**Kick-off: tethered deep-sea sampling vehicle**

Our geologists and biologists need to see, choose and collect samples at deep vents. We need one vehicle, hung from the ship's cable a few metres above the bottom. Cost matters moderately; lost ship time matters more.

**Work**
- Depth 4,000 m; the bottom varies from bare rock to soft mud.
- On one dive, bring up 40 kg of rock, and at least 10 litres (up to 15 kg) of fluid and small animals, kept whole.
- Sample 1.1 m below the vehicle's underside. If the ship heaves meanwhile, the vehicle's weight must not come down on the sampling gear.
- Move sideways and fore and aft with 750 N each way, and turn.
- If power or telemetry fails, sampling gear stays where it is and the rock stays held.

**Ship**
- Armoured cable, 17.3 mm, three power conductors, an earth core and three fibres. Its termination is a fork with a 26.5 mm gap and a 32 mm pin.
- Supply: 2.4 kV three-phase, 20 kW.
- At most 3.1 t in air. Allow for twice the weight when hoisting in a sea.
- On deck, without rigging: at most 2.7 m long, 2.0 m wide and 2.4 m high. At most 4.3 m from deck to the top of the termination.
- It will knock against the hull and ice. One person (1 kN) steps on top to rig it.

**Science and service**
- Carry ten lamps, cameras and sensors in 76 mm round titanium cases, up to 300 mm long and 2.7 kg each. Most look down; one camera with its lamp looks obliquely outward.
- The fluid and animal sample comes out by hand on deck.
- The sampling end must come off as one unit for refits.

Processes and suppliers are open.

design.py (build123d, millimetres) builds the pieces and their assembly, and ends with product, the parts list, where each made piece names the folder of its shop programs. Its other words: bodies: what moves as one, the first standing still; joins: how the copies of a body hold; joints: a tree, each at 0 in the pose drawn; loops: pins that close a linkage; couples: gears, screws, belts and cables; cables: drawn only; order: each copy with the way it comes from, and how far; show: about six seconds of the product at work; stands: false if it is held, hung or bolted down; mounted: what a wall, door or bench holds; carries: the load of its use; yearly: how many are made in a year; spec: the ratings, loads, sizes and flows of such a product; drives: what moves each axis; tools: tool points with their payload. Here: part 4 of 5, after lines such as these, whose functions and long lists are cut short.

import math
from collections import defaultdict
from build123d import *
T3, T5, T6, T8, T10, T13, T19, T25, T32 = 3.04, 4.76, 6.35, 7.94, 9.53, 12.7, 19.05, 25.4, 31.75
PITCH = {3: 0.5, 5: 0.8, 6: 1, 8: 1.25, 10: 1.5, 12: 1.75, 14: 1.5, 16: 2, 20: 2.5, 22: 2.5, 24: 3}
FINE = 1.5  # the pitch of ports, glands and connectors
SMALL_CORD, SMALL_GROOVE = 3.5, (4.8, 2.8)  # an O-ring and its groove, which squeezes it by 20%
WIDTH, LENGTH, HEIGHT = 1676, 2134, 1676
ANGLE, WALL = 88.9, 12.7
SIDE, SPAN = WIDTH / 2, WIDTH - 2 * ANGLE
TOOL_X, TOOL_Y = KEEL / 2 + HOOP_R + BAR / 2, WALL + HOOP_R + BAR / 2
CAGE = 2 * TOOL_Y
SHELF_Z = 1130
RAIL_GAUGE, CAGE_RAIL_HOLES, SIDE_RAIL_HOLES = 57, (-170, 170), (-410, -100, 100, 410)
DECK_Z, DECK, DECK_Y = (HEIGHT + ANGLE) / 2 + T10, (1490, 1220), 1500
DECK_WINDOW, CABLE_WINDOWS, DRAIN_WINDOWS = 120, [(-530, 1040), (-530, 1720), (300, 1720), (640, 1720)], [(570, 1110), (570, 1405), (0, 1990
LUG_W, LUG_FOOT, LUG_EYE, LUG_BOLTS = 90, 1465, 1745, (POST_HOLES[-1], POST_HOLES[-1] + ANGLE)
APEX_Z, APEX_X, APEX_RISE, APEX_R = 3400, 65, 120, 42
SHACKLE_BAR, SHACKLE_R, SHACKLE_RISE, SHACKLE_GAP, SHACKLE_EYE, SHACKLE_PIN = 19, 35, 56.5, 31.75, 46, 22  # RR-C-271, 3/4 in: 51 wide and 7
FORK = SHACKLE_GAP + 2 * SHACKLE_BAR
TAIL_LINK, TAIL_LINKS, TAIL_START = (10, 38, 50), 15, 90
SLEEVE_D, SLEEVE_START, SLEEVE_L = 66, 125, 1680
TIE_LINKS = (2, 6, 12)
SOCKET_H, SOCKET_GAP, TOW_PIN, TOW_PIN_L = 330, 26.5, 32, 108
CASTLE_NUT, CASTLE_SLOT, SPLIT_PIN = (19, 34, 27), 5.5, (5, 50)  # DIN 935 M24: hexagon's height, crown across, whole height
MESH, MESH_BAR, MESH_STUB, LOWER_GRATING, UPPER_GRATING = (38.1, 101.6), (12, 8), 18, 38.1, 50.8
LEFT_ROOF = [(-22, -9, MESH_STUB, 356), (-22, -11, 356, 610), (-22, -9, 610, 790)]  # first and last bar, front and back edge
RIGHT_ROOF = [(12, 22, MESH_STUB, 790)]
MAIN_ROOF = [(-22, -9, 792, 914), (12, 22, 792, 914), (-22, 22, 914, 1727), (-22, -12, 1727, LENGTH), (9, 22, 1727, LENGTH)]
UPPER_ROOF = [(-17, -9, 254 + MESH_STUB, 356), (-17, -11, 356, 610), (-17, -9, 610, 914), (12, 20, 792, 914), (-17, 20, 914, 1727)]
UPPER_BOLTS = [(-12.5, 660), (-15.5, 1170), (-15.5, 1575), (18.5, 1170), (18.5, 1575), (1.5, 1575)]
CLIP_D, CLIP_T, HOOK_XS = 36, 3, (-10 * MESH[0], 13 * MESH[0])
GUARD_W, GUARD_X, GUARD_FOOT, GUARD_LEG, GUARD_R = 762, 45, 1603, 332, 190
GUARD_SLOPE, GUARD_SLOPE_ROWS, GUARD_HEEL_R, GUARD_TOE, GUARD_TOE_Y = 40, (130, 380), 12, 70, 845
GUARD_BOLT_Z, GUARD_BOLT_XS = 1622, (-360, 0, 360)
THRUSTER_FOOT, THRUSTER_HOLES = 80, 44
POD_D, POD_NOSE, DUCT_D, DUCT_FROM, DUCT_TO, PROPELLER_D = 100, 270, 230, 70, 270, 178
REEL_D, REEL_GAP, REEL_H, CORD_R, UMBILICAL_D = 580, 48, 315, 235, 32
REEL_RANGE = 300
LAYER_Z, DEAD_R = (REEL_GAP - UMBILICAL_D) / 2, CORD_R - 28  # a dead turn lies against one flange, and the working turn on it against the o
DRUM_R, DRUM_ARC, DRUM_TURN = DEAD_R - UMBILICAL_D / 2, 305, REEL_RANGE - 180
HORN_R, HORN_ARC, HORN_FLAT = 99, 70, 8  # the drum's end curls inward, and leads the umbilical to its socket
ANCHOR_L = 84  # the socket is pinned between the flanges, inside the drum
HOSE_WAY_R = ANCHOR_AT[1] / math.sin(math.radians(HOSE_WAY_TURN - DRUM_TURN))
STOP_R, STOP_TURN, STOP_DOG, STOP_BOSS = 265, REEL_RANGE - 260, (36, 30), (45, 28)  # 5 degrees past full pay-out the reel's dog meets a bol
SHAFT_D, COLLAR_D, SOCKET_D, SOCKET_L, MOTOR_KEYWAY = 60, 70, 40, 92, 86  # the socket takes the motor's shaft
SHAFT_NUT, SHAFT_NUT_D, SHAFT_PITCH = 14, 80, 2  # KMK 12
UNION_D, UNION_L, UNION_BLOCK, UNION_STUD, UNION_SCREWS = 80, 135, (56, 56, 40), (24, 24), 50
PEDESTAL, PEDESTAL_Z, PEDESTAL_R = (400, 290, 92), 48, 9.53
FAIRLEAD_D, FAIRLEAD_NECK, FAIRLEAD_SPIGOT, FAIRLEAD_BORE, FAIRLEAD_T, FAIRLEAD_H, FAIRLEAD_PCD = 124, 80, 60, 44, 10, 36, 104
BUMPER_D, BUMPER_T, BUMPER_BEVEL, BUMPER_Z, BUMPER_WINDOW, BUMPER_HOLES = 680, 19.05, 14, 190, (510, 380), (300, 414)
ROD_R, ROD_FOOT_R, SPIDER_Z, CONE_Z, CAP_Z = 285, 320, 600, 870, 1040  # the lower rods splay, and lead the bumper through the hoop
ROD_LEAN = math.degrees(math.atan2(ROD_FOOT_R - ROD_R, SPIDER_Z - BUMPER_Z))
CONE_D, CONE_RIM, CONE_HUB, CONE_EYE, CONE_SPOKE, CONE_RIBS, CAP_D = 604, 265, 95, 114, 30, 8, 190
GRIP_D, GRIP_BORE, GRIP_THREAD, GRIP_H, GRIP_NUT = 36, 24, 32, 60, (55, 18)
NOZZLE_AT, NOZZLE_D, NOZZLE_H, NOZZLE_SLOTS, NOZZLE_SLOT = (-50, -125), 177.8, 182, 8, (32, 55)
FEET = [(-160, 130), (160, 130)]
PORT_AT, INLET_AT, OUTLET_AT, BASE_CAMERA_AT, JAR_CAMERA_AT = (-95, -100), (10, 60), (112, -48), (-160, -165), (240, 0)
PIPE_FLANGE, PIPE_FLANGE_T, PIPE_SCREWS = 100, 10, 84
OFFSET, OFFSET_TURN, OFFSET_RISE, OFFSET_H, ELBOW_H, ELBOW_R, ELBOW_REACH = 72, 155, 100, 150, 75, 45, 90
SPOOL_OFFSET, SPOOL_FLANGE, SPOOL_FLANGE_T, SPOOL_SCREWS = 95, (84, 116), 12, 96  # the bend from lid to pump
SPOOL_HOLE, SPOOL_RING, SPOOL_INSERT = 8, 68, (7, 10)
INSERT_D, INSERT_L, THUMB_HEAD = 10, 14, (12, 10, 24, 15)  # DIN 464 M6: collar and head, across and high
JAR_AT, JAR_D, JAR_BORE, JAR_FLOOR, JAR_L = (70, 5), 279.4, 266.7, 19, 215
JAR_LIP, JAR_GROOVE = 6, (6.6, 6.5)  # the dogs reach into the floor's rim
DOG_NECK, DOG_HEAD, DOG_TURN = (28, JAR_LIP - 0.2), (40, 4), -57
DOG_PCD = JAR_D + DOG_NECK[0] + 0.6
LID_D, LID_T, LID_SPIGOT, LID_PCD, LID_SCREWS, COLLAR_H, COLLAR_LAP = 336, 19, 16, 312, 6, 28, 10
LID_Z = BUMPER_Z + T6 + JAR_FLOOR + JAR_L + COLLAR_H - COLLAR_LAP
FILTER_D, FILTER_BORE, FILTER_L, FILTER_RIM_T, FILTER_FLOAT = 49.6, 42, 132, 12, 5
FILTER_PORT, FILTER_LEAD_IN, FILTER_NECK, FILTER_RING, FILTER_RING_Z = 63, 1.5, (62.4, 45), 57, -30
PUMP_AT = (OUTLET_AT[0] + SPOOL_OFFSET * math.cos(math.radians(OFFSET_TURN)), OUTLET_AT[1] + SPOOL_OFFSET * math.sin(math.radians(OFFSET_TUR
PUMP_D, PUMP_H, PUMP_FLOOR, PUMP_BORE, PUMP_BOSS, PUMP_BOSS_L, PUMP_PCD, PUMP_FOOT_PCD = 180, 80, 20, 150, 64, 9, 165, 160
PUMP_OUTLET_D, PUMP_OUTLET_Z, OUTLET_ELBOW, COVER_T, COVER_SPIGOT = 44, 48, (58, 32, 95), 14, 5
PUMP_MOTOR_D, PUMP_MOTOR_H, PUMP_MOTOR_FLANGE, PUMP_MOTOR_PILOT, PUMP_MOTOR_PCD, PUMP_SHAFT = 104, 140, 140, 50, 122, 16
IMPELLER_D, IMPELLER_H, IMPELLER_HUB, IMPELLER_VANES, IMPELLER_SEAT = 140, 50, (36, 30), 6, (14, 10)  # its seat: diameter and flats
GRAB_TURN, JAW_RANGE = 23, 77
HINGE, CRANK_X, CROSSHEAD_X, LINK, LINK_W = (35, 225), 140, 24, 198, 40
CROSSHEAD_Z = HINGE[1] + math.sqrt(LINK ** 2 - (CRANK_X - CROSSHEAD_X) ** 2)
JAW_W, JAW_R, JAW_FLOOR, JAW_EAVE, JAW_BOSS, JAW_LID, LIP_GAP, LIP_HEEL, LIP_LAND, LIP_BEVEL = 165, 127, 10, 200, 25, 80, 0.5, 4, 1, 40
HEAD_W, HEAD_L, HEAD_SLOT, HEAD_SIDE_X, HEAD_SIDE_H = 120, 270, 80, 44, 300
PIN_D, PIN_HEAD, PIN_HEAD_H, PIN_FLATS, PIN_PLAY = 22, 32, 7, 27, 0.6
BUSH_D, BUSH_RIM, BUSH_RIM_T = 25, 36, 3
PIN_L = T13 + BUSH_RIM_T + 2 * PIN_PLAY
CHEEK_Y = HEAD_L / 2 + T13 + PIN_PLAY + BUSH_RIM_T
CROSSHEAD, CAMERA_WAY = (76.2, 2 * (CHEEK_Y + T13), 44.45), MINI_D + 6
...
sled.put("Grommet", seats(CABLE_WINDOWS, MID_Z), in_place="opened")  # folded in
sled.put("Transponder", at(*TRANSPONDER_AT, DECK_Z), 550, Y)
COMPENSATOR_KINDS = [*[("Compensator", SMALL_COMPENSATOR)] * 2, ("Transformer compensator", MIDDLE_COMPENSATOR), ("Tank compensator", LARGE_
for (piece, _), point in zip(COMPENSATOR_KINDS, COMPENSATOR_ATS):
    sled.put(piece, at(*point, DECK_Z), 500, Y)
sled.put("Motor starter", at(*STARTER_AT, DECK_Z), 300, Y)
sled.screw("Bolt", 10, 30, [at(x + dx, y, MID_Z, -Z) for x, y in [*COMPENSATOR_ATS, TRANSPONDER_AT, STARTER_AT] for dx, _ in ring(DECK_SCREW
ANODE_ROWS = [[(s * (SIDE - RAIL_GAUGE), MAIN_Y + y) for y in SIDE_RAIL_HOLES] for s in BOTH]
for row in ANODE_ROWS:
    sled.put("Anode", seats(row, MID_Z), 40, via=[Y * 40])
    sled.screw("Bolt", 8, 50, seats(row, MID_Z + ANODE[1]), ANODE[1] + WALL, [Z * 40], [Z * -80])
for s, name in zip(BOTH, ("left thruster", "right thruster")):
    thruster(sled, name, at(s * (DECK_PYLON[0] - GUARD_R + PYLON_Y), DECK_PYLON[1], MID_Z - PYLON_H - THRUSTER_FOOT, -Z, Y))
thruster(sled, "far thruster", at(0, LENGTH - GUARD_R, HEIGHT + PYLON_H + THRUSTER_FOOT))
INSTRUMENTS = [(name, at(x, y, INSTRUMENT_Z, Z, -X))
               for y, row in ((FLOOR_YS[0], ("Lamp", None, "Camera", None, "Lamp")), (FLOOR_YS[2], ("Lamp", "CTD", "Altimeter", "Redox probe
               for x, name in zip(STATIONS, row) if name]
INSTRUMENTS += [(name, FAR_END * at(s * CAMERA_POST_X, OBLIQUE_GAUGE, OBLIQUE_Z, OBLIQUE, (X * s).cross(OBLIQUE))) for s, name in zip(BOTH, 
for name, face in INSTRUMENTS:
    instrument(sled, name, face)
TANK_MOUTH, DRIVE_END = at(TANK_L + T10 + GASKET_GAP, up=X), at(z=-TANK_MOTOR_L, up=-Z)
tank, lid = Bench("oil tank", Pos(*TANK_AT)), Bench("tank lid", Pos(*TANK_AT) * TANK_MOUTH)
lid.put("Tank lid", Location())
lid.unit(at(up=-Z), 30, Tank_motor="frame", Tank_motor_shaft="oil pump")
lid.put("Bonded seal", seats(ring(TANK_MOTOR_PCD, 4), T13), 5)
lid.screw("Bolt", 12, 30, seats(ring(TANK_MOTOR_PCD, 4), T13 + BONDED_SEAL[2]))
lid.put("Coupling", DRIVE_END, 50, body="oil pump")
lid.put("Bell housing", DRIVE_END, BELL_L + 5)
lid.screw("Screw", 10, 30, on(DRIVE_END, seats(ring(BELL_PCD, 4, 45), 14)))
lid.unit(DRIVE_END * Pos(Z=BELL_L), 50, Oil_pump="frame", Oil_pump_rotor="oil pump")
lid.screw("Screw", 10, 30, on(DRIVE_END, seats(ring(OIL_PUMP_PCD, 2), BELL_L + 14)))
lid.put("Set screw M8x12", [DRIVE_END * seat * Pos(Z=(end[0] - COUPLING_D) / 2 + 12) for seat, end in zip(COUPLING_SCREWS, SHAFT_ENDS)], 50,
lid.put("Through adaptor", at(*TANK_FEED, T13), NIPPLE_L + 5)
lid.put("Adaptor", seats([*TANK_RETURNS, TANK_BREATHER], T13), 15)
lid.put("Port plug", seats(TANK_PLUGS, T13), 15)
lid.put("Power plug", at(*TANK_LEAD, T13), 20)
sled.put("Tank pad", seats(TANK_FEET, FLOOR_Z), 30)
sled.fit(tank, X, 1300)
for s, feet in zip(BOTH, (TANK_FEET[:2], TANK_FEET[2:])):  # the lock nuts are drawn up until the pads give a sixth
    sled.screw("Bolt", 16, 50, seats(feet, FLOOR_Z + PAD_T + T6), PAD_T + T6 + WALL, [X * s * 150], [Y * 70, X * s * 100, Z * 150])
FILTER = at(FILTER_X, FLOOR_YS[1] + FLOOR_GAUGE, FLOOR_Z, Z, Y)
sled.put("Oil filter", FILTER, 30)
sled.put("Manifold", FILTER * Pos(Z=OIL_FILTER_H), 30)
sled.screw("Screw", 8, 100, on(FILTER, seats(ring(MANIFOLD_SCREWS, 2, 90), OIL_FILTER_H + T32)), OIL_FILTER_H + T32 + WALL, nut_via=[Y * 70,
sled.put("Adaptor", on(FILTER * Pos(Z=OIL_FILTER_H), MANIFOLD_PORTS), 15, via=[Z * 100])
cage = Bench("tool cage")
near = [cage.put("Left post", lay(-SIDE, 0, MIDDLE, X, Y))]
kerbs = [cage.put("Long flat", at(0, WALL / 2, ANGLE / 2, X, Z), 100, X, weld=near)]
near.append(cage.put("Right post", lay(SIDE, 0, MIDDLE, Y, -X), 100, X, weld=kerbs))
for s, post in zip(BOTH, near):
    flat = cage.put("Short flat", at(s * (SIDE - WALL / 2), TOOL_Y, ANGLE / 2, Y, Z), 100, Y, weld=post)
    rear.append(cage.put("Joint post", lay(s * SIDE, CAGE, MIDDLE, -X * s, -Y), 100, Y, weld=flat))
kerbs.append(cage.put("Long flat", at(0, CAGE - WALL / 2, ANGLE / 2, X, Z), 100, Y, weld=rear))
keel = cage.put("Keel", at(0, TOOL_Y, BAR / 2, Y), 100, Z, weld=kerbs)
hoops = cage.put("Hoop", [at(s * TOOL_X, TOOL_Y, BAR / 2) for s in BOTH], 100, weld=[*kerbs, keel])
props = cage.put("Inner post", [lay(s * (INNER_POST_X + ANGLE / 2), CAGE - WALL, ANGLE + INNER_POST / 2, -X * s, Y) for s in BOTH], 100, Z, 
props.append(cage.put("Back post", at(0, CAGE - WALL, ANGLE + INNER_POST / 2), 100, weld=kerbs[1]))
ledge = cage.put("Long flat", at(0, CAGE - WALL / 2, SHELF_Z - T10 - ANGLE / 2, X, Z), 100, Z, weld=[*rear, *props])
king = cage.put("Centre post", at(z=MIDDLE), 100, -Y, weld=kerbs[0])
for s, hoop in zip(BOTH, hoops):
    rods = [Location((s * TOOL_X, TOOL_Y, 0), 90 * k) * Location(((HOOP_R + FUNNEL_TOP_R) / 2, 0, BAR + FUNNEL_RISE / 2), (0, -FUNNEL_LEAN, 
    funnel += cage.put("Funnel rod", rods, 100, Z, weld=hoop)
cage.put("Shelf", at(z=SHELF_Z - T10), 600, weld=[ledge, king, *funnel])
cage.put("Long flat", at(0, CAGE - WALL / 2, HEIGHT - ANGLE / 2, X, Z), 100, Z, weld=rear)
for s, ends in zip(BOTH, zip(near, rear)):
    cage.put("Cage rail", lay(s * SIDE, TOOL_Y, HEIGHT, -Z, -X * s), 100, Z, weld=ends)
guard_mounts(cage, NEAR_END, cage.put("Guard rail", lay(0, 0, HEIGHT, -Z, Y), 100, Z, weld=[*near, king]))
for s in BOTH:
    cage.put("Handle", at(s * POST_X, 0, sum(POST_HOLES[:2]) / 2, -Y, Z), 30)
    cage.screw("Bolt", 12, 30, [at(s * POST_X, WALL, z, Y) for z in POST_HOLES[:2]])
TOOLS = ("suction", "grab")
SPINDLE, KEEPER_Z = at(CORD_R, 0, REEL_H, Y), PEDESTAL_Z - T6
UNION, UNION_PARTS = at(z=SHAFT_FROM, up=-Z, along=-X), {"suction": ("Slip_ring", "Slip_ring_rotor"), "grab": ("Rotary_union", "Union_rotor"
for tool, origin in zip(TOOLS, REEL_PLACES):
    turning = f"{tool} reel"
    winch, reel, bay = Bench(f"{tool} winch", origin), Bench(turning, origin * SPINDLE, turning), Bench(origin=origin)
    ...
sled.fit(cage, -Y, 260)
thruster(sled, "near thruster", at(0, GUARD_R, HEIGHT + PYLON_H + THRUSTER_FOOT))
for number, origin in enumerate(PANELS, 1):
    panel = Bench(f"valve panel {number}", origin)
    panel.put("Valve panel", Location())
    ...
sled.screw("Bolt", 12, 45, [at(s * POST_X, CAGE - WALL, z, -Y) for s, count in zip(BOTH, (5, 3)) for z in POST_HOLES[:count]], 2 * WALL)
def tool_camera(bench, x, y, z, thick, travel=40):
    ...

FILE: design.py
def docking_cone(bench):
    """The upper rods, and the cone that leads a tool into its funnel."""
    cone = Bench(f"{bench.name} cone", bench.origin, bench.body)
    bench.put("Upper rod", seats(ROD_HOLES, SPIDER_Z + T10), 30)
    plate = cone.put("Cone plate", at(z=CONE_Z))
    ribs = [cone.put("Cone rib", Rot(Z=(k + 0.5) * 360 / CONE_RIBS) * at(0, T6 / 2, CONE_Z + T10, -Y), 30, Z, weld=plate) for k in range(CONE_RIBS)]
    cone.put("Cone cap", at(z=CAP_Z - T10), 30, weld=ribs)
    cone.put("Umbilical grip", at(z=CAP_Z), 50)
    cone.put("Grip nut", at(z=CAP_Z - T10, up=-Z), 40)
    bench.fit(cone, Z, 40)
    bench.screw("Bolt", 12, 30, seats(ROD_HOLES, CONE_Z + T10))


def bumper_bolts(bench):
    bench.screw("Bolt", 12, 40, bench.washers(12, seats(ROD_FEET, BUMPER_Z - BUMPER_T, -Z)))


def bumper_fixings(bench, points):
    bench.washers(8, seats(points, BUMPER_Z - BUMPER_T, -Z))
    bench.screw("Bolt", 8, 40, seats(points, BUMPER_Z + T6), T6 + BUMPER_T + LARGE_WASHER[8][2])


LOWER_RODS = [Rot(Z=90 * k) * Location(((ROD_R + ROD_FOOT_R) / 2, 0, (BUMPER_Z + SPIDER_Z) / 2), (0, -ROD_LEAN, 0)) for k in range(4)]
STUD_SEATS = seats(ROD_HOLES, SPIDER_Z + T10 / 2 + 25)

# Suction sampler
sampler = Bench("suction sampler", Pos(-TOOL_X, TOOL_Y), "suction sampler")
BASE_Z = BUMPER_Z + T6
base = sampler.put("Sampler base", at(z=BUMPER_Z))
sampler.put("Intake pipe", at(*PORT_AT, BUMPER_Z), 30, back=True, weld=base)
nozzle = sampler.put("Nozzle", at(*NOZZLE_AT, BUMPER_Z - NOZZLE_H, Y, Z), NOZZLE_H, -Z, weld=base)
feet = sampler.put("Sampler foot", seats(FEET, BUMPER_Z), 30, back=True, weld=base)
sampler.put("Sampler sole", at(z=BUMPER_Z - NOZZLE_H), 30, back=True, weld=[nozzle, *feet])
FRONT_DOG, *BACK_DOGS = on(Pos(*JAR_AT), seats(ring(DOG_PCD, 3, DOG_TURN), BASE_Z))
BACK_DOGS = sampler.washers(6, BACK_DOGS, large=False)  # raised, they let the canister turn and slide
sampler.put("Jar dog", BACK_DOGS, 10)
sampler.screw("Screw", 6, 20, [seat * Pos(Z=DOG_H) for seat in BACK_DOGS])
riser = sampler.put("Offset bend", Location((*PORT_AT, BASE_Z), OFFSET_TURN), 30)
sampler.screw("Screw", 6, 20, sampler.washers(6, seats(pipe_screws(PORT_AT, OFFSET_TURN), BASE_Z + PIPE_FLANGE_T), large=False), via=[Z * 80])
tool_camera(sampler, *BASE_CAMERA_AT, BUMPER_Z, T6)
sampler.put("Bumper", at(z=BUMPER_Z - BUMPER_T, along=Y), 200, -Z)
bumper_fixings(sampler, corners(*reversed(BUMPER_HOLES)))
sampler.put("Lower rod", LOWER_RODS, 30, Z)
bumper_bolts(sampler)
sampler.put("Stud M12x50", STUD_SEATS, 30)
PUMP = sampler.origin * Pos(*PUMP_AT, SPIDER_Z + T10)
pump, rotor = Bench("pump", PUMP, sampler.body), Bench("pump head", PUMP * Pos(Z=PUMP_H + COVER_T), sampler.body)
pump.put("Pump spider", at(-PUMP_AT[0], -PUMP_AT[1], -T10))
casing = pump.put("Pump casing", Location(), 40)
pump.screw("Screw", 6, 20, seats(PUMP_FEET, -T10, -Z))
OUTFALL = at(PUMP_BORE / 2 + 1, 0, PUMP_OUTLET_Z, X, Z)
pump.put("Outlet elbow", OUTFALL, 20, glue=casing)  # epoxy
rotor.put("Pump cover", Pos(Z=-COVER_T))
rotor.unit(Location(), 70, Pump_motor=sampler.body, Pump_motor_shaft="impeller")
rotor.screw("Screw", 6, 20, seats(ring(PUMP_MOTOR_PCD, 4, 45), 10))
rotor.put("Impeller", Pos(Z=-IMPELLER_DROP), 40, back=True, body="impeller")
rotor.put("Nut M10", at(z=-IMPELLER_DROP - IMPELLER_HUB[1], up=-Z), 25, body="impeller")
pump.fit(rotor, Z, 70)
pump.screw("Screw", 6, 25, seats(ring(PUMP_PCD, 6, 30), PUMP_H + COVER_T))
tool_camera(pump, JAR_CAMERA_AT[0] - PUMP_AT[0], JAR_CAMERA_AT[1] - PUMP_AT[1], -T10, T10)
sampler.fit(pump, Z, 50)
docking_cone(sampler)
sled.fit(sampler, -Z, CAP_Z + GRIP_H + 20)

# The canister is opened, tipped and rinsed on the bench
canister, top = [Bench(name, sampler.origin * Pos(*JAR_AT), sampler.body) for name in ("canister", "jar lid")]
screen, LID_TOP = Bench("filter", canister.origin * Location((*LID_OUTLET, SPOOL_Z), OFFSET_TURN), sampler.body), LID_Z + LID_T
floor = canister.put("Jar floor", at(z=BASE_Z))
wall = canister.put("Jar", at(z=BASE_Z + JAR_FLOOR), 30, glue=floor)  # acrylic cement
canister.put("Jar collar", at(z=LID_Z - COLLAR_H), 30, glue=wall)
canister.put("Thread insert", seats(ring(LID_PCD, LID_SCREWS), LID_Z - INSERT_L), 20)
top.put("Jar lid", at(z=LID_Z))
top.put("Lid O-ring", at(z=LID_Z - LID_SPIGOT / 2), in_place="opened")  # stretched over the spigot
top.put("Thread insert", seats(LID_JACKS, LID_TOP - INSERT_L), 20)
elbow = top.put("Inlet elbow", Location((*LID_INLET, LID_TOP), HOSE_TURN + 180), 30)
top.screw("Screw", 6, 25, top.washers(6, seats(pipe_screws(LID_INLET, HOSE_TURN), LID_TOP + PIPE_FLANGE_T), large=False))
canister.fit(top, Z, 30)
canister.screw("Thumb screw", 6, 30, seats(ring(LID_PCD, LID_SCREWS), LID_TOP))
tube = screen.put("Filter tube", Location())
floating = [tube, *screen.put("Heat-set insert", seats(ring(SPOOL_SCREWS, 2, 90)), 15, press=tube),  # pressed in hot
            screen.put("Filter O-ring", at(z=FILTER_RING_Z), in_place="opened"),  # stretched over the neck
            screen.put("Bend O-ring", at(z=-SMALL_GROOVE[1] / 2), 10)]
canister.fit(screen, Z, FILTER_L)

# After every dive these come off by hand, in the opposite order, with the sampler docked; turned a quarter, the canister leaves by the cage's front
docked, spool = Bench(origin=sampler.origin, body=sampler.body), Bench("outlet bend", screen.origin, sampler.body)
DOOR, OUT_OF_CAGE, OFF_DOGS = Vector(169, -150), Y * -450, Vector(*polar(15, DOG_TURN))
docked.fit(canister, path=[OFF_DOGS, Z * 6, DOOR - Vector(*JAR_AT) - OFF_DOGS, OUT_OF_CAGE], turn={"at": canister.point(0, 0, 0), "axis": [0, 0, 1], "angle": 90})
FRONT_DOG *= Pos(Z=JAR_LIP - DOG_NECK[1])
docked.put("Jar dog", FRONT_DOG, 15, OFF_DOGS.normalized(), via=[Z * 20, OUT_OF_CAGE])
docked.screw("Thumb screw", 6, 20, [FRONT_DOG * Pos(Z=DOG_H)], via=[OUT_OF_CAGE])
spool.put("Outlet bend", Location())
spool.put("Bend O-ring", at(SPOOL_OFFSET, 0, SPOOL_H - SMALL_GROOVE[1] / 2), 10)
docked.fit(spool, path=[-Z, Vector(*polar(135, OFFSET_TURN + 90)), Vector(155, -50), OUT_OF_CAGE], aside={copy: [0, 0, -2] for copy in floating})
for aside, low, high in zip(ring(300, 2, OFFSET_TURN + 90), *[pipe_screws(centre, OFFSET_TURN, SPOOL_SCREWS) for centre in (OUTLET_AT, PUMP_AT)]):
    docked.screw("Thumb screw", 6, 20, [at(*low, SPOOL_Z + SPOOL_FLANGE_T), at(*high, SPIDER_Z - SPOOL_FLANGE_T, -Z)], via=[Vector(*aside)])
HOSE_PLACE = Location((HOSE_AT.X, HOSE_AT.Y, HOSE_Z), HOSE_TURN)
hose = docked.put("Suction hose", HOSE_PLACE, in_place="threaded", clamp=[riser, elbow])  # bent, and pushed onto both pipes
docked.put("Hose clip", on(HOSE_PLACE, [at(z=3), at(z=19), at(HOSE_RUN.length - ELBOW_REACH + 10, 0, HOSE_RISE, X)]), in_place="opened", clamp=hose)

# Grab: TIG-welded head and jaws
grab = Bench("grab", Location((TOOL_X, TOOL_Y, 0), GRAB_TURN), "grab")
spider = grab.put("Grab spider", at(z=SPIDER_Z))
sides = grab.put("Head side", [at(s * HEAD_SIDE_X, 0, SPIDER_Z, X * s, Y * s) for s in BOTH], 30, -Z, weld=spider)
grab.put("Head end", [at(0, s * HEAD_L / 2, 0, Y * s, -X * s) for s in BOTH], 30, weld=[spider, *sides])
for s, side in zip(BOTH, sides):
    grab.put("Head brace", at(s * (HEAD_SIDE_X + T10 + BRACE[0] / 2), T6 / 2, SPIDER_Z - BRACE[1] / 2, -Y), 30, X * s, weld=[spider, side])
tool_camera(grab, 0, 0, SPIDER_Z, T10, SPIDER_Z - HINGE[1] + 60)
grab.put("Crosshead", at(z=CROSSHEAD_Z), CROSSHEAD[1], Y, "crosshead")
RAMS = [at(0, s * RAM_Y, SPIDER_Z + T10) for s in BOTH]
for place in RAMS:
    grab.unit(place, RAM_DROP + 75, Ram="grab", Ram_rod="crosshead")
    grab.screw("Screw", 8, 25, on(place, seats(corners(RAM_HOLES, RAM_HOLES), RAM_FLANGE[1])))
grab.put("Nut M12", [at(0, s * RAM_Y, CROSSHEAD_Z - CROSSHEAD[2] / 2, -Z) for s in BOTH], 30, body="crosshead")
HOLDER = at(HOLDING_VALVE_X, 0, SPIDER_Z + T10)
grab.put("Holding valve", HOLDER, 30)
grab.screw("Screw", 6, 70, on(HOLDER, seats(ring(HOLDING_VALVE_SCREWS, 2, 90), HOLDING_VALVE[2])))
JAW_SIDES, LINK_PINS = {"left": -1, "right": 1}, {}
for hand, s in JAW_SIDES.items():
    jaw = Bench(f"{hand} jaw", grab.origin * Rot(Z=90 - 90 * s), f"{hand} jaw")
    shell = jaw.put("Jaw shell", at(JAW_W, 0, JAW_FLOOR, Z, -Y))
    lip = jaw.put("Jaw lip", at(LIP_GAP, 0, JAW_FLOOR), 30, -X, weld=shell)
    cheeks = [jaw.put("Jaw cheek", at(0, y, 0, -Y), 30, way, weld=[shell, lip]) for y, way in ((-CHEEK_Y, -Y), (CHEEK_Y + T13, Y))]
    jaw.put("Jaw lid", at(JAW_W - JAW_LID / 2, 0, JAW_EAVE), 60, weld=[shell, *cheeks])
    for end, cheek in zip(BOTH, cheeks):
        jaw.put("Pivot bush", at(HINGE[0], end * CHEEK_Y, HINGE[1], Y * end), 20, back=True, press=cheek)
        jaw.put("Crank stud", at(CRANK_X, end * (CHEEK_Y + T13), HINGE[1], Y * end), 20, weld=cheek)
    grab.fit(jaw, -Z, 70)
    grab.put("Pivot pin", [at(s * HINGE[0], end * (HEAD_L / 2 + T13), HINGE[1], Y * end) for end in BOTH], 60)
    grab.put("Nut M16", [at(s * HINGE[0], end * HEAD_L / 2, HINGE[1], -Y * end) for end in BOTH], 30)
    for end, word in zip(BOTH, ("front", "back")):
        name, face = f"{hand} {word} link", end * (CHEEK_Y + T13)
        high, low = Vector(s * CROSSHEAD_X, face, CROSSHEAD_Z), Vector(s * CRANK_X, face, HINGE[1])
        link = Bench(name, grab.origin * at(*((high + low) / 2 + Y * end * (PIN_PLAY + BUSH_RIM_T)), Y * end, (high - low).normalized()), name)
        link.put("Pivot bush", seats(ring(LINK, 2)), 20, back=True, press=link.put("Jaw link", Location()))
        grab.fit(link, Y * end, 45)
        grab.put("Pivot pin", at(*high, Y * end), 60, body="crosshead")
        grab.put("Large washer M12", at(*low, Y * end) * Pos(Z=PIN_L), 25, body=jaw.body)
        grab.put("Nut M12", at(*low, Y * end) * Pos(Z=PIN_L + LARGE_WASHER[12][2]), 25, body=jaw.body)
        LINK_PINS[name] = (jaw.body, grab.point(*high), grab.point(*low))
grab.put("Lower rod", LOWER_RODS, 30, -Z)
grab.put("Stud M12x50", STUD_SEATS, 45)
docking_cone(grab)
fender = Bench("grab bumper", grab.origin, grab.body)
fender.put("Bumper", at(z=BUMPER_Z - BUMPER_T))
fender.put("Grab tray", at(z=BUMPER_Z), 30)
bumper_fixings(fender, corners(*BUMPER_HOLES))
grab.fit(fender, -Z, 220)
bumper_bolts(grab)
sled.fit(grab, -Z, CAP_Z + GRIP_H + 20)
for origin in REEL_PLACES:  # the reels' stops, once the umbilicals are wound on
    Bench(origin=origin).screw("Bolt", 16, 50, [at(CORD_R, PEDESTAL_Z + T6 + STOP_BOSS[1], REEL_H - STOP_R, Y)])

# Guards and roof
for piece, end in (("Near guard", NEAR_END), ("Far guard", FAR_END)):
    guard, bolt_z = end * Pos(GUARD_X, 0, GUARD_FOOT), GUARD_BOLT_Z - GUARD_FOOT
    sled.put(piece, guard, 500)
    outer = on(guard, [at(x, -T6, bolt_z, -Y) for x in GUARD_BOLT_XS])
    if end is NEAR_END:
        sled.screw("Button screw", 10, 35, outer, T6 + WALL, nut_via=[X * 200])
        sled.screw("Button screw", 10, 35, [guard * at(x, GUARD_TOE_Y, HEIGHT - GUARD_FOOT + T6) for x in GUARD_BOLT_XS], T6 + WALL, nut_via=[Z * -80])
    else:
        sled.screw("Button screw", 10, 35, outer + [guard * at(x, 2 * GUARD_R, bolt_z, -Y) for x in GUARD_BOLT_XS], T6 + WALL, [Z * 80], [Z * -80])
    sled.screw("Button screw", 8, 16, [guard * at(x, -T6, z, -Y) for x, z in GUARD_SCREWS])
ROOF_Z = HEIGHT + LOWER_GRATING
gratings = [sled.put(piece, at(z=HEIGHT), 60) for piece in ("Left grating", "Right grating", "Main grating")]
sled.put("Upper grating", at(z=ROOF_Z), 60)
for s, row in zip(BOTH, ANODE_ROWS):
    bolts = row + [(s * (SIDE - RAIL_GAUGE), TOOL_Y + y) for y in CAGE_RAIL_HOLES]
    sled.put("Grating disc", seats(bolts, ROOF_Z), 20)
    sled.screw("Bolt", 8, 70, seats(bolts, ROOF_Z + CLIP_T), CLIP_T + LOWER_GRATING + WALL, nut_via=[Z * -80])
UPPER_ATS = [(bar * MESH[0], y) for bar, y in UPPER_BOLTS]
sled.put("Grating disc", seats(UPPER_ATS, ROOF_Z + UPPER_GRATING), 20)
sled.put("Grating disc", seats(UPPER_ATS, HEIGHT, -Z), 100)
sled.screw("Bolt", 8, 110, seats(UPPER_ATS, ROOF_Z + UPPER_GRATING + CLIP_T), 2 * CLIP_T + LOWER_GRATING + UPPER_GRATING, nut_via=[Z * -80])
for x, panel in zip(HOOK_XS, gratings):
    sled.put("Edge hook", at(x, 0, HEIGHT - ANGLE), 40, -Y, clamp=[panel, f"Guard rail-{len(PLACES['Guard rail'])}"])
sled.put("Ratchet strap", [at(s * SIDE, CAGE + ANGLE / 2, MIDDLE, X * s, Z) for s in BOTH], in_place="tied")  # hooked in and ratcheted


def shackled(bench, place):
    copy = bench.put("Shackle", place, 110)
    bench.put("Shackle bolt", place * at(y=-FORK / 2, up=-Y), SHACKLE_BOLT + 5)
    bench.put("Shackle nut", place * at(y=FORK / 2, up=Y), 35)
    return copy


# Bridle
BRIDLE, bows = [(side, end) for side in BOTH for end in BOTH], {}
for side, end in BRIDLE:
    face = at(side * POST_X, LENGTH * (end + 1) / 2, LUG_EYE, Y * end, -X * end)
    sled.put("Lifting plate", face, 30)
    sled.screw("Bolt", 16, 60, on(face, seats([(0, z - LUG_EYE) for z in LUG_BOLTS], T25)), T25 + WALL)
    bows[side, end] = shackled(sled, bridle_line(side, end)[0])
SOCKET = at(0, LENGTH / 2, APEX_Z + APEX_RISE + 0.99)
apex = Bench("bridle head")
apex.put("Bridle plate", at(0, (LENGTH + T25) / 2, APEX_Z, -Y))
heads = {side: shackled(apex, bridle_line(side, 1)[1]) for side in BOTH}
apex.put("Tow socket", SOCKET, 110)
apex.put("Tow pin", SOCKET * at(y=-FORK / 2, up=-Y), TOW_PIN_L + 5)
apex.put("Washer M24", SOCKET * at(y=FORK / 2, up=Y), 45)
apex.put("Castle nut", SOCKET * at(y=TOW_NUT_Z - FORK / 2, up=Y), 40)
apex.put("Split pin", SOCKET * at(y=SPLIT_PIN_Z - FORK / 2), 60)
ARMOUR_LUG = earth_stud(apex, SOCKET * ARMOUR_EARTH, 8)
sled.fit(apex, Z, 100)
for side, end in BRIDLE:
    foot = bridle_line(side, end)[2]
    leg = sled.put("Bridle chain", foot, in_place="threaded", linked=[bows[side, end], heads[side]])  # hung in the bows before they are bolted
    sleeve = sled.put("Chain sleeve", foot * Pos(Z=SLEEVE_START), in_place="threaded", linked=leg)  # drawn over the chain beforehand
    tail = sled.put("Chain tail", foot * Pos(TAIL_X, 0, TAIL_START), in_place="tied")
    sled.put("Cable tie", [foot * Pos(Z=TAIL_START + (k + 0.5) * (TAIL_LINK[2] + 1)) for k in TIE_LINKS], in_place="tied", tie=[sleeve, tail])


# ---------------------------------------------------------------- Cables and hoses

CABLES, WIRE, BOND, SIGNAL, POWER, MAINS, HOSE, TOW, BEND = [], 4, 8, 8, 12, 18, 10, 17.3, 3.6  # diameters, and the bend radius in diameters
LOOM_Y, PLUG_TOP = 56, 12.5  # the looms' height over a housing's axis, and a plug's over its board


def run(d, start, *way, bench=sled, finish="black rubber"):
    """From port to port, whose z points outward: a length straight out, corners (None keeps a coordinate), a length straight in, and the last port."""
    out, *via, back, end = way
    points = [start.position, (start * Pos(Z=out)).position]
    for corner in via:
        points.append(Vector(*[old if new is None else new for old, new in zip(points[-1], corner)]))
    points += [(end * Pos(Z=back)).position, end.position]
    stations = [(points[0], (points[1] - points[0]).normalized())]
    for before, corner, after in zip(points, points[1:], points[2:]):
        into, onward = (corner - before).normalized(), (after - corner).normalized()
        reach = BEND * d * math.tan(math.radians(into.get_angle(onward)) / 2)
        stations += [(corner - into * reach, into), (corner + onward * reach, onward)] * (reach > 0.5)
    stations.append((points[-1], (points[-1] - points[-2]).normalized()))
    CABLES.append({"d": d, "finish": finish, "through": [[bench.body, bench.point(*point), bench.way(heading)] for point, heading in stations]})


(CONTROL_RIGHT, CONTROL_LEFT), (POWER_RIGHT, POWER_LEFT) = [[on(bottle * cap, seats(ring(PLUG_PCD, 6), END_CAP_T + PLUG_H)) for cap in END_CAPS] for bottle in BOTTLES]
GLANDS = [place * Pos(Z=GLAND_H) for place in PLACES["Gland"]]
TRANSFORMER_IN, TRANSFORMER_OIL, TRANSFORMER_DC, TRANSFORMER_AC = [Pos(*TRANSFORMER_AT, DECK_Z) * Pos(*gland) for gland in TRANSFORMER_GLANDS]
STARTER_OUT, STARTER_IN, STARTER_COIL = on(Pos(*STARTER_AT, DECK_Z), STARTER_GLANDS)
*RETURNS, FEED, BREATHER = on(lid.origin, seats([*TANK_RETURNS, TANK_FEED, TANK_BREATHER], T13 + ADAPTOR_H))
TANK_PLUG, PRESSURES = lid.origin * at(*TANK_LEAD, T13 + PLUG_H), [FILTER * Pos(Z=OIL_FILTER_H) * port * Pos(Z=ADAPTOR_H) for port in MANIFOLD_PORTS]
FAR_NOSE, NEAR_NOSE, LEFT_NOSE, RIGHT_NOSE = [PLACES["Thruster"][k] * at(-POD_NOSE, up=-X) for k in (2, 3, 0, 1)]
TAILS = [face * Pos(0, CLAMP[1] / 2, INSTRUMENT_L[name] - INSTRUMENT_NOSE) for name, face in INSTRUMENTS]
LEFT_REEL_VALVE, JAW_VALVE, RIGHT_REEL_VALVE = PLACES["Subplate"]

SPINDLES = [Bench(origin=origin * SPINDLE, body=f"{tool} reel") for tool, origin in zip(TOOLS, REEL_PLACES)]
MOTOR_HOSES = [[spindle.origin * at(*port, -Y) for port in MOTOR_PORTS] for spindle in SPINDLES]
(SAMPLER_SIGNALS, SAMPLER_POWER, SAMPLER_OIL), (GRAB_SIGNALS, *JAW_HOSES, GRAB_OIL) = [on(spindle.origin * UNION, STATOR_PORTS[tool]) for tool, spindle in zip(TOOLS, SPINDLES)]
SLOT_Y = CAGE + 55  # the gap between cage and deck
(LEFT_X, FRONT_Y), (_, BACK_Y), (MID_X, _), (RIGHT_X, _) = CABLE_WINDOWS

# The tow cable's core and the armour's earth bond follow the far left leg, and hang in a slack loop before the junction box
run(TOW, SOCKET * Pos(Z=SOCKET_H), 100, 100, SOCKET * at(z=SOCKET_H + 300, up=-Z), finish="#6b6660 paint")  # it goes on to the ship
ALONG_LEG = [(bridle_line(-1, 1)[2] * Pos(0, SLEEVE_D / 2 + POWER, SLEEVE_START + z)).position for z in (SLEEVE_L - 100, 150)]
DOWN_LEG = [(-170, 1067, 3270), *ALONG_LEG, (-880, 2010, 1790), (-870, 1990, 1560), (-850, 1970, 1390), (-925, 1950, 1310), (-925, 1930, 1190), (-800, 1900, 1100),
            (-690, 1900, 1200), (-690, 1900, 1380)]
run(POWER, SOCKET * at(-42, 0, 90, -X), 130, *DOWN_LEG, (None, 1640, 1610), 60, GLANDS[3])
run(BOND, ARMOUR_LUG, 30, (-180, None, None), *[(x - 8, y - 8, z) for x, y, z in DOWN_LEG], (-660, 1640, 1490), 40, FRAME_LUG, finish="#7fb020 plastic")
run(POWER, GLANDS[0], 80, (-620, 1465, None), (None, None, 1510), 110, TRANSFORMER_IN)
run(MAINS, TRANSFORMER_DC, 70, (325, 1435, None), 70, POWER_RIGHT[1])
run(POWER, TRANSFORMER_AC, 70, (420, 1790, None), 270, STARTER_IN)
run(POWER, STARTER_OUT, 60, (RIGHT_X + 20, BACK_Y, None), (None, None, 730), (700, 1450, None), 100, TANK_PLUG)
run(SIGNAL, POWER_RIGHT[3], 110, (None, None, 1340), (560, 1700, None), 140, STARTER_COIL)  # the level sensor's lead is spliced to it
run(SIGNAL, POWER_RIGHT[3], 110, (None, None, 1510), 58, PLACES["Tank compensator"][0] * LEVEL_PLUG)
run(POWER, POWER_LEFT[0], 110, (-766, 1392, None), 60, GLANDS[1])
run(POWER, CONTROL_LEFT[3], 55, (-490, 1270, None), (-766, 1242, None), 60, GLANDS[2])
run(SIGNAL, POWER_RIGHT[2], 45, 45, CONTROL_RIGHT[1])

# Thrusters
run(POWER, POWER_LEFT[2], 60, (None, None, 1450), (-335, LENGTH - GUARD_R, 1540), 65, FAR_NOSE)
run(POWER, POWER_LEFT[1], 90, (None, None, 1540), (-480, 1000, 1570), (None, 800, None), (-520, 700, None), (None, GUARD_R, None), (-322, None, None), 52, NEAR_NOSE)
run(POWER, POWER_LEFT[3], 60, (None, 1600, None), (LEFT_X - 20, BACK_Y, None), (None, None, 720), (None, 1500, None), 80, LEFT_NOSE)
run(POWER, POWER_RIGHT[0], 75, (MID_X + 30, BACK_Y, None), (None, None, 720), (480, 1500, None), 80, RIGHT_NOSE)

# Lamps and instruments; the leads of two lamps are spliced to one plug
run(SIGNAL, POWER_LEFT[4], 45, (None, 1330, None), (LEFT_X, FRONT_Y + 20, None), (None, None, 700), (None, 954, 560), 120, TAILS[0])
run(SIGNAL, CONTROL_LEFT[5], 40, (LEFT_X + 20, FRONT_Y - 25, None), (None, None, 740), (-470, 935, 560), (None, None, 410), (-100, None, None), 70, TAILS[1])
run(SIGNAL, POWER_RIGHT[4], 95, (None, SLOT_Y, None), (None, None, 420), 100, TAILS[2])
run(SIGNAL, POWER_LEFT[4], 45, (None, 1600, None), (LEFT_X + 20, BACK_Y, None), (None, None, 480), 110, TAILS[3])
run(SIGNAL, CONTROL_LEFT[4], 110, (None, FRONT_Y + 25, None), (None, None, 740), (-470, 1450, None), (None, 1599, 520), 120, TAILS[4])
run(SIGNAL, CONTROL_RIGHT[5], 55, (None, 1600, None), (MID_X - 25, BACK_Y, None), (None, None, 510), 150, TAILS[5])
run(SIGNAL, CONTROL_RIGHT[4], 70, (None, 1600, None), (MID_X, BACK_Y - 25, None), (None, None, 510), 90, TAILS[6])
run(SIGNAL, POWER_RIGHT[5], 35, (MID_X, BACK_Y + 25, None), (None, None, 440), 110, TAILS[7])
run(SIGNAL, POWER_RIGHT[5], 35, (MID_X, BACK_Y + 25, None), (None, None, 520), 100, TAILS[8])
run(SIGNAL, CONTROL_LEFT[0], 85, (LEFT_X + 30, BACK_Y - 25, None), (None, None, 560), 85, TAILS[9])
run(SIGNAL, CONTROL_RIGHT[0], 125, (None, 1500, None), 50, Pos(*TRANSPONDER_AT, DECK_Z) * TRANSPONDER_PLUG)

# Slip rings and valve coils; the right panel's lead is spliced to its two valves
run(SIGNAL, CONTROL_LEFT[2], 165, (None, 1000, 1230), (-40, 900, None), (None, 560, None), 160, SAMPLER_SIGNALS)
run(POWER, POWER_LEFT[5], 110, (None, None, 1250), (-55, 900, None), (None, 580, None), 140, SAMPLER_POWER)
run(SIGNAL, CONTROL_RIGHT[2], 50, (None, None, 1230), (None, 760, None), 160, GRAB_SIGNALS)
for s, plug, valve in ((-1, CONTROL_LEFT[1], LEFT_REEL_VALVE), (1, CONTROL_RIGHT[3], JAW_VALVE), (1, CONTROL_RIGHT[3], RIGHT_REEL_VALVE)):
    run(SIGNAL, plug, 65, (s * 565, 930, 1160), (None, 610, None), (s * 670, None, 1215), 57, valve * Pos(Z=SUBPLATE[2] + VALVE_H + 14))

# Oil goes from the tank through the filter to the manifold; pressure and return hoses rise between cage and deck
run(HOSE, FEED, 190, 55, FILTER * FILTER_INLET)
for k, (valve, pressure, back) in enumerate(zip([*PLACES["Subplate"], *PLACES["Relief valve"]], PRESSURES, RETURNS)):
    for j, start in enumerate(([pressure, 45, (None, None, 250 + 14 * k), (648 + 24 * k, 930, None)], [back, 81 + 24 * k])):
        lane = 12 * (2 * k + j + 2)
        across = [(None, None, 1200 + lane), (-620 - lane, SLOT_Y + 10, None)] if k == 0 else []
        run(HOSE, *start, (None, SLOT_Y + 10, 700 - lane), *across, 60, valve * SUPPLY_PORTS[j] * Pos(Z=ADAPTOR_H))
for k, port in enumerate(port * Pos(Z=ADAPTOR_H) for port in WORK_PORTS):
    run(HOSE, LEFT_REEL_VALVE * port, 45 + 14 * k, (None, None, 1625 - 14 * k), 90 - 14 * k, MOTOR_HOSES[0][k])
    run(HOSE, RIGHT_REEL_VALVE * port, 60, (300, 750, 1610), (7 - 14 * k, 768, 1635), (None, 560, None), 75, MOTOR_HOSES[1][k])
    run(HOSE, JAW_VALVE * port, 60, (470, 640 - 20 * k, None), 80, JAW_HOSES[k])

# Compensators keep the junction box, the slip rings, the transformer, the tank and the reels' drives above the sea's pressure
BOX_OIL, RINGS_OIL, COILS_OIL, TANK_OIL = [at(*point, DECK_Z + high) for point, (_, (_, high)) in zip(COMPENSATOR_ATS, COMPENSATOR_KINDS)]
DRAINS = [spindle.origin * at(*DRAIN_PORT, -Y) for spindle in SPINDLES]
run(HOSE, BOX_OIL, 120, (-640, 1450, 1610), 60, box.origin * BOX_FEED * Pos(Z=ADAPTOR_H), finish="clear")
run(HOSE, RINGS_OIL * Pos(X=-10), 100, (-560, 1600, None), (-25, 900, 1290), (None, 570, None), 100, SAMPLER_OIL, finish="clear")
run(HOSE, RINGS_OIL * Pos(X=10), 100, (-540, 1610, None), (340, 900, 1270), 120, GRAB_OIL, finish="clear")
run(HOSE, COILS_OIL, 80, 75, TRANSFORMER_OIL, finish="clear")
run(HOSE, TANK_OIL * Pos(X=22), 100, (RIGHT_X - 20, BACK_Y - 20, None), (None, None, 745), (720, 1400, None), 170, BREATHER, finish="clear")
run(HOSE, DRAINS[0], 40, (-380, 900, None), 110, TANK_OIL * Pos(X=-22), finish="clear")
run(HOSE, DRAINS[1], 40, (0, 600, None), (None, 900, None), 110, TANK_OIL, finish="clear")

# Umbilicals: the lines go from the rotor through the reel's flange to the socket, then in one sheath over the horn, twice round the drum and down to the tool
ROTOR_LINES = [zip((SIGNAL, POWER), reversed(ROTOR_LEADS["suction"])), [(SIGNAL, *ROTOR_LEADS["grab"]), *[(HOSE, port * Pos(Z=ADAPTOR_H)) for port in ROTOR_OIL]]]
for spindle, tool, lines in zip(SPINDLES, (sampler, grab), ROTOR_LINES):
    x, y, _ = tool.point(0, 0, 0)
    for k, (d, port) in enumerate(lines):
        level = 13 * k - 8
        run(d, UNION * port, HOSE_WAY_R - (ROTOR.inverse() * port).position.X, (None, None, level), 6, ANCHOR * at(-20, 0, level, -X), bench=spindle)
    lead_in = [(ANCHOR * Pos(ANCHOR_L), DRUM_TURN), (DRUM * Pos(DEAD_R, HORN_FLAT, LAYER_Z), DRUM_TURN - 90)]
    turns = [*[(DEAD_R, LAYER_Z, DRUM_TURN - k * DRUM_ARC / 10) for k in range(1, 11)], *[(CORD_R, -LAYER_Z, turn) for turn in range(REEL_RANGE - 170, -181, -31)]]
    wrap = lead_in + [(Pos(*polar(radius, turn), z), turn - 90) for radius, z, turn in turns]  # as stowed; the outer turn unwinds as the reel turns
    CABLES.append({"d": UMBILICAL_D, "finish": "black rubber",
                   "through": [[spindle.body, spindle.point(*place.position), spindle.way(Vector(*polar(1, heading)))] for place, heading in wrap]})
    hanging = [("frame", spindle.point(-CORD_R, 0, -LAYER_Z)), ("frame", [x, y, SHELF_Z + T10 + FAIRLEAD_H]), ("frame", [x, y, SHELF_Z]), (tool.body, [x, y, CAP_Z + GRIP_H])]
    CABLES.append({"d": UMBILICAL_D, "finish": "black rubber", "through": [[body, point, [0, 0, -1]] for body, point in hanging]})
BREAKOUT, CLEAR_OF_GRIP = at(z=CAP_Z, up=-Z), GRIP_THREAD + 40
run(POWER, Pos(-2.5, 4.5) * BREAKOUT, CLEAR_OF_GRIP, 45, Pos(*PUMP_AT, SPIDER_Z + T10 + PUMP_H + COVER_T) * PUMP_MOTOR_LEAD, bench=sampler)
for strand, centre, z in (((6.5, 0), JAR_CAMERA_AT, SPIDER_Z), ((-2.5, -6), BASE_CAMERA_AT, BUMPER_Z)):
    run(SIGNAL, Pos(*strand) * BREAKOUT, CLEAR_OF_GRIP, (*centre, CONE_Z + 40), 60, at(*centre, z + MINI_THREAD), bench=sampler)
run(SIGNAL, Pos(-6) * BREAKOUT, 250, 100, at(z=SPIDER_Z + MINI_THREAD), bench=grab)
for s, ram, feed, closer, opener in zip(BOTH, RAMS, *[on(HOLDER, ports) for ports in (VALVE_FEEDS, VALVE_CLOSERS, VALVE_OPENERS)]):
    rod_end, cap_end = [ram * at(*port, X) for port in RAM_PORTS]
    run(HOSE, Pos(3.5, 5.2 * s) * BREAKOUT, 210, 140, feed, bench=grab)
    run(HOSE, closer, 35, (150, s * RAM_Y, 770), 70, cap_end, bench=grab)
    run(HOSE, opener, 28, 28, rod_end, bench=grab)

# Inside the tank: the motor's lead and the pump's pressure hose; the returns open into the oil
run(SIGNAL, at(*TANK_LEAD, T13 - PLUG_THREAD + 4, -Z), 40, 20, at(up=-Z) * TERMINAL_BOX * at(5, up=-Z), bench=lid, finish="#b02020 plastic")
run(HOSE, DRIVE_END * Pos(Z=BELL_L + OIL_PUMP_L + 14), 60, (*TANK_FEED, None), 100, at(*TANK_FEED, T13 - NIPPLE_L, -Z), bench=lid)

# Looms inside the housings and the junction box. The leak probes are bare wire ends taped low in each housing, and are left out
PIGTAILS = [("front", "front", "front sensors", "right", "front", "front", "front", "left", "front sensors", "front supply", "front", "front"),  # by connector: the bays and plugs that it leads to
            ("front", "front", "bus", "left sensors", "right", "right", "middle supply", "front", "front", "front", "left", "front")]
for origin, heights, pigtails in zip(BOTTLES, MODULE_H, PIGTAILS):
    housing = Bench(origin=origin)
    sockets = {name: (*point, T3 + STANDOFF + BOARD[2] + PLUG_TOP) for name, point in zip(("bus", "supply", "sensors", "left", "right"), (BUS_PLUG, SUPPLY_PLUG, SENSOR_PLUG, *OUTPUT_PLUGS))}
    sockets = {name: CHASSIS_PLACE * Pos(x, CHASSIS_BAYS[2] + y, z) for name, (x, y, z) in sockets.items()}
    tops = {name: CHASSIS_PLACE * Pos(0, y, T3 + high) for name, y, high in zip(("front", "middle"), CHASSIS_BAYS, heights)}
    for k, names in enumerate(pigtails):
        cap, (x, y) = END_CAPS[k // 6], ring(PLUG_PCD, 6)[k % 6]
        side = math.copysign(1, x)
        past_chassis = [(cap * Pos(side * across, up, -END_CAP_T - depth)).position for across, up, depth in ((72, -43, 30), (74, 0, 50), (50, 48, 66))] if y < -1 else []
        over_units = [(cap * Pos(side * 52, 48, -END_CAP_T - 34)).position] if abs(y) < 1 else []
        start = [cap * at(x, y, END_CAP_T - PLUG_THREAD + 4, -Z), 2 * END_CAP_T + 4, *past_chassis, *over_units]
        if k > 5:  # a loop lets the far cap lie aside while its plug is pushed into the loom socket
            inlet, outlet = [CHASSIS_PLACE * Pos(14 * k - 119, LOOM_SOCKET_Y + s * 3, T3 + LOOM_SOCKET[2]) for s in BOTH]
            run(WIRE, *start, (inlet.position.X, 60, -90), (None, 25, None), 25 - inlet.position.Y, inlet, bench=housing)
            start = [outlet, LOOM_Y - outlet.position.Y]
        for name in names.split():
            port = sockets[name] if name in sockets else tops[name] * Pos(6 * k - 33, -10 if k > 5 else 10)
            run(WIRE, *start, LOOM_Y - port.position.Y, port, bench=housing)
    for start, end in ((tops["front"] * Pos(-28, -45), sockets["bus"]), (tops["front"] * Pos(20, -45), tops["middle"] * Pos(20, 40))):
        run(WIRE, start, LOOM_Y - start.position.Y, LOOM_Y - end.position.Y, end, bench=housing, finish="#b02020 plastic")

# In the power housing the earth core goes from the power plug to the near cap, the chassis and the far cap; the monitor's leads pass the chassis's edges
NEAR_LUG, CHASSIS_LUG, FAR_LUG = HOUSING_LUGS
inlet, outlet = [CHASSIS_PLACE * Pos(-44, LOOM_SOCKET_Y + s * 3, T3 + LOOM_SOCKET[2]) for s in BOTH]
for way in ([END_CAPS[0] * at(*ring(PLUG_PCD, 6)[1], END_CAP_T - PLUG_THREAD + 4, -Z), 78, 22, NEAR_LUG], [NEAR_LUG, 16, 40, CHASSIS_LUG],
            [CHASSIS_LUG, LOOM_Y - CHASSIS_LUG.position.Y, LOOM_Y - outlet.position.Y, outlet],
            [FAR_LUG, 16, (inlet.position.X, 60, -90), (None, 25, None), 25 - inlet.position.Y, inlet]):
    run(WIRE, *way, bench=housing, finish="#7fb020 plastic")
for s, port in zip(BOTH, (tops["front"] * Pos(36, -45), sockets["bus"])):
    lead = MONITOR_PLACE * at(-s * MONITOR[0] / 2, -30, MONITOR[2] / 2, X * -s)
    run(WIRE, lead, 42, (s * 74, 0, None), (s * 52, 50, None), LOOM_Y - port.position.Y, port, bench=housing, finish="#b02020 plastic")
INSIDE = [seat * at(z=-8, up=-Z) for seat in BOX_GLAND_SEATS]
STRIP = seats([(BOX_STRIP_AT[0] + x, BOX_STRIP_AT[1]) for x in (-40, -8, 8)], BOX_FLOOR + 6)

FUSE_IN, LAMP_FEED, CONTROL_FEED = on(Pos(*BOX_BOARD_AT), seats(FUSE_PLUGS, BOX_FLOOR + STANDOFF + BOARD[2] + PLUG_TOP - 2))
CHOKE = [at(BOX_TOROID_AT[0] + x, BOX_TOROID_AT[1] + y, BOX_FLOOR + 30, Vector(x, y).normalized(), Z) for x, y in (polar(55, -60), polar(55, 0))]
run(WIRE, INSIDE[3], 36, (-148, 88, None), (None, -30, None), 32, STRIP[1], bench=box, finish="#b02020 plastic")
run(WIRE, INSIDE[0], 34, 24, STRIP[0], bench=box, finish="#b02020 plastic")
run(WIRE, INSIDE[3], 36, (-140, 80, None), (None, -20, None), 44, STRIP[2], bench=box, finish="#7fb020 plastic")
run(WIRE, STRIP[2], 36, 34, BOX_LUG, bench=box, finish="#7fb020 plastic")
run(WIRE, INSIDE[3], 36, (152, None, None), (None, -80, None), 34, INSIDE[2], bench=box, finish="#d98a12 plastic")  # the fibres
run(WIRE, INSIDE[1], 74, 25, CHOKE[0], bench=box)
run(WIRE, CHOKE[1], 20, 24, FUSE_IN, bench=box)
run(WIRE, CONTROL_FEED, 16, 54, INSIDE[2], bench=box)
run(WIRE, LAMP_FEED, 24, (85, -20, None), (10, -70, None), 36, INSIDE[1], bench=box)

run(SIGNAL, at(-SIDE - 46, CAGE + ANGLE / 2, MIDDLE + 190, -X), 40, (-935, 800, 1260), (-990, 780, 1150), (-1010, 720, 600), (-1140, 420, 200), 60,
    at(-1390, -125, -120, Vector(0.4, 0.8, 0.45)), finish="#e8d21a plastic")


# ---------------------------------------------------------------- What the pieces are

STEEL, STAINLESS, SHEET_ALLOY, ALLOY, HARD_ALLOY = "structural steel S355", "stainless steel 316", "aluminium 5052-H32", "aluminium 6061-T6", "aluminium 7075-T6"
BRIGHT, BLACK, GREY, ORANGE = "stainless steel", "#1c1d20 paint", "#3b3f47 paint", "#d98a12 paint"
MADE = [
    (STEEL, "zinc steel", "Left post, Right post, Joint post, Side post, Inner post, Centre post, Back post, End rail, Guard rail, Toe rail, Side rail, Cage rail, "
                          "Floor beam, Floor plate, Instrument rail, Camera post, Long flat, Short flat, Keel, Hoop, Funnel rod, Shelf, Deck, Knee, Box stand, "
                          "Guard stay, Bridle plate"),
    (STEEL, "#b3a6a2 paint", "Lifting plate"),
    ("mild steel S235", "zinc steel", "Pylon"),
    ("mild steel S235", ORANGE, "Tank shell, Tank end, Tank flange, Tank lid, Tank leg, Tank stretcher"),
    (STAINLESS, BRIGHT, "Handle, Reel flange, Reel drum, Reel hub, Reel shaft, Inner spacer, Outer spacer, Pedestal, Pedestal foot, Union stay, Sampler base, Nozzle, "
                        "Intake pipe, Sampler foot, Crosshead, Jaw cheek, Jaw shell, Jaw lip, Jaw lid, Jaw link, Pivot pin, Crank stud, Grab tray"),
    (STAINLESS, GREY, "Lower rod, Upper rod, Grab spider, Head end, Head side, Head brace"),
    (SHEET_ALLOY, "aluminium", "Near guard, Far guard, Chassis"),
    (SHEET_ALLOY, BLACK, "Cone plate, Cone rib, Cone cap"),
    (SHEET_ALLOY, GREY, "Pump spider"),
    (SHEET_ALLOY, "#a8975c paint", "Valve panel"),
    (ALLOY, "aluminium", "Bearing housing, Pump casing, Pump cover, Subplate, Manifold, Heat shoe"),
    (ALLOY, "#4a3f3c paint", "Junction box"),
    (HARD_ALLOY, "anodised aluminium", "Bottle, End cap"),
    ("phosphor bronze", "brass", "Fairlead"),
    ("phosphor bronze", "bronze", "Pivot bush"),
    ("acetal (POM)", "black plastic", "Bumper, Bottle saddle, Instrument clamp"),
    ("acrylic", "clear", "Jar floor, Jar, Jar collar, Jar lid, Box lid"),
    ("PA12", "white plastic", "Impeller, Filter tube, Outlet bend"),
    ("rubber NBR", "black rubber", "Tank pad, Tank gasket"),
    ("FR4", "green plastic", "Controller board, Fuse board"),
    (STAINLESS, BRIGHT, "Keeper plate, Keeper bar, Fairlead pad, Sampler sole, Jar dog, Stop dog, Stop boss"),
    (ALLOY, "aluminium", "Chassis yoke"),
]


def thread(male, size, place, length, pitch=None):
    return {"male": male, "d": size, "pitch": pitch or PITCH[size], "from": numbers(place.position), "to": numbers((place * Pos(Z=-length)).position)}


def holes(size, places, depth, pitch=None):
    return [thread(False, size, place, depth, pitch) for place in places]


def bought(name, finish, grams, material=STAINLESS, threads=(), **words):
    return {"bought": name, "finish": finish, "material": material, "grams": grams, **({"threads": list(threads)} if threads else {}), **words}


def grating_panel(fields, thick):
    area = sum((last - first) * MESH[0] * (back - front) for first, last, front, back in fields)
    return bought(f"glass-fibre grating {thick} deep, cut to size", "#f2d81c plastic", round(area * thick * 0.00045, -2), "PP-GF30")


STANDARD = {"Bolt": "ISO4017", "Screw": "ISO4762", "Button screw": "ISO7380", "Nut": "ISO7040", "Set screw": "ISO4026", "Stud": "ROD", "Washer": "ISO7089"}
THRUSTER = "brushless ducted thruster 178 mm, 300 V 3 kW, 440 N, oil-filled"
REEL_MOTOR = "hydraulic orbital motor 500 cm3, 840 N m at 120 bar, keyed shaft 40, with spring brake and counterbalance valve"
ROTARY_UNION = "shaft-end rotary union, 2 passages 210 bar, with 8-way slip ring and angle sensor, oil-filled with a compensator port, 6000 m"
SLIP_RING = "shaft-end slip ring, 4 ways 600 V 20 A and 14 for signals, with angle sensor, oil-filled with a compensator port, 6000 m"
UNION_HOLES, UNION_THREAD = holes(6, seats(ring(UNION_SCREWS, 2, 90), UNION_L), 14), thread(True, UNION_STUD[0], at(), UNION_STUD[1], FINE)
PUMP_MOTOR = "brushless motor 300 V 1.8 kW at 1500 rpm, oil-filled, with its own compensator"
TANK_MOTOR, OIL_PUMP = "oil-immersed induction motor 400 V 5.5 kW with thermal protector", "axial piston pump 18 cm3, pressure-compensated at 100 bar, with strainer"
RAM = f"hydraulic cylinder {RAM_BORE}/{RAM_ROD} x {RAM_STROKE}, 210 bar, stainless"
PIECES = {
    **{name: {"folder": name.lower().replace(" ", "_"), "material": material, "finish": finish} for material, finish, names in MADE for name in names.split(", ")},
    **{name: {"bought": f"{STANDARD[kind]} {size}", "material": STAINLESS, "finish": BRIGHT} for name in PLACES for kind, _, size in [name.rpartition(" ")] if kind in STANDARD},
    "Left grating": grating_panel(LEFT_ROOF, LOWER_GRATING),
    "Right grating": grating_panel(RIGHT_ROOF, LOWER_GRATING),
    "Main grating": grating_panel(MAIN_ROOF, LOWER_GRATING),
    "Upper grating": grating_panel(UPPER_ROOF, UPPER_GRATING),
    "Grating disc": bought("grating hold-down washer M8", BRIGHT, 22),
    **{f"Large washer M{size}": bought(f"large washer ISO 7093 M{size}", BRIGHT, grams) for size, grams in zip(LARGE_WASHER, (6, 22))},
    "Lid washer": bought("sealing washer M6 x 22, backed with EPDM", BRIGHT, 4),
    **{f"Thumb screw M6x{length}": bought(f"knurled thumb screw DIN 464 M6 x {length}", BRIGHT, 30, threads=[thread(True, 6, at(), length)]) for length in (20, 30)},
    "Thread insert": bought("threaded insert M6, M10 outside, 14 long", BRIGHT, 5, threads=[thread(male, size, at(z=INSERT_L), INSERT_L) for male, size in ((True, INSERT_D), (False, 6))]),
    "Grip nut": bought("thin nut ISO 8675 M36 x 1.5", BRIGHT, 220, threads=holes(GRIP_D, [at(z=GRIP_NUT[1])], GRIP_NUT[1], FINE)),
    "Heat-set insert": {"bought": f"INSERT M6x{SPOOL_INSERT[1]}", "material": STAINLESS, "finish": BRIGHT},
    "Shoulder screw": bought("shoulder screw DIN 923 M6 x 4", BRIGHT, 6, threads=[thread(True, 6, at(), SHOULDER_THREAD)]),
    "Spring plunger": bought("spring plunger M12 with acetal nose, stroke 3.5, 22 to 85 N", BRIGHT, 14, threads=[thread(True, 12, at(), PLUNGER_L)]),
    "Edge hook": bought("grating edge clip", BRIGHT, 80),
    "Ratchet strap": bought("ratchet strap 50 mm with wire hooks", "#e8d21a plastic", 1400, "fabric"),
    "Shackle": bought("alloy bow shackle 3/4 in, 7 t", "zinc steel", 750, "alloy steel 42CrMo4"),
    "Shackle bolt": bought("alloy shackle bolt 22 mm, 7 t", "zinc steel", 390, "alloy steel 42CrMo4", [thread(True, SHACKLE_PIN, at(z=2 - FORK), SHACKLE_BOLT - FORK + 2)]),
    "Shackle nut": bought("shackle nut M22 with split pin", "zinc steel", 70, "steel C45", holes(SHACKLE_PIN, [at(z=SHACKLE_NUT)], SHACKLE_NUT)),
    "Tow pin": bought("clevis bolt 32 mm with M24 end and split pin hole, 180 kN", "zinc steel", 750, "alloy steel 42CrMo4", [thread(True, 24, at(z=-FORK), TOW_PIN_L - FORK)]),
    "Castle nut": bought("castle nut DIN 935 M24", "zinc steel", 125, "steel C45", holes(24, [at(z=CASTLE_NUT[0])], CASTLE_NUT[0])),
    "Split pin": bought(f"split pin ISO 1234 {SPLIT_PIN[0]} x {SPLIT_PIN[1]}", BRIGHT, 8, set=True),
    "Bridle chain": bought("chain leg 13 mm grade 80 with end links", "zinc steel", 6900, "alloy steel 42CrMo4"),
    "Chain tail": bought("chain 10 mm", "#77746f paint", 1500, "mild steel S235"),
    "Chain sleeve": bought("PVC hose 2 in, as chafe sleeve", "#dcd6d6 plastic", 2800, "PVC"),
    "Cable tie": bought("cable tie 10 mm", "black plastic", 5, "PA6", flexible=True),
    "Tow socket": bought("armour termination for 17.3 mm tow cable, 180 kN", BRIGHT, 7000, threads=holes(8, [ARMOUR_EARTH], 12)),
    "Anode": bought("zinc disc anode 70 mm", "zinc", 670, "zinc"),
    "Cap anode": bought("zinc disc anode 40 mm", "zinc", 105, "zinc"),
    "Thruster": bought(THRUSTER, "#55565c paint", 5300, ALLOY, holes(8, seats(corners(THRUSTER_HOLES, THRUSTER_HOLES), -THRUSTER_FOOT, -Z), 20)),
    "Propeller": bought(THRUSTER, BRIGHT, 600),
    "Duct band": bought("band clamp 230 x 25", BRIGHT, 130, flexible=True),
    "Bearing outer": bought("ball bearing 6012, 60 x 95 x 18", "steel", 240, "bearing steel 100Cr6"),
    "Bearing inner": bought("ball bearing 6012, 60 x 95 x 18", "steel", 180, "bearing steel 100Cr6"),
    "Lip seal": bought("pressure-rated radial shaft seal 70 x 85 x 8 NBR, 5 bar, with dust lip", "black rubber", 28, "rubber NBR"),
    "Shaft nut": bought("self-locking shaft nut KMK 12, M60 x 2", BRIGHT, 220, threads=holes(SHAFT_D, [at(z=SHAFT_NUT)], SHAFT_NUT, SHAFT_PITCH)),
    "Hub key": bought("parallel key DIN 6885 A 18 x 11 x 90", BRIGHT, 135),
    "Reel motor": bought(REEL_MOTOR, BLACK, 27000, "ductile iron"),
    "Reel motor output": bought(REEL_MOTOR, "steel", 2000, "alloy steel 42CrMo4"),
    "Rotary union": bought(ROTARY_UNION, BRIGHT, 2400, threads=UNION_HOLES),
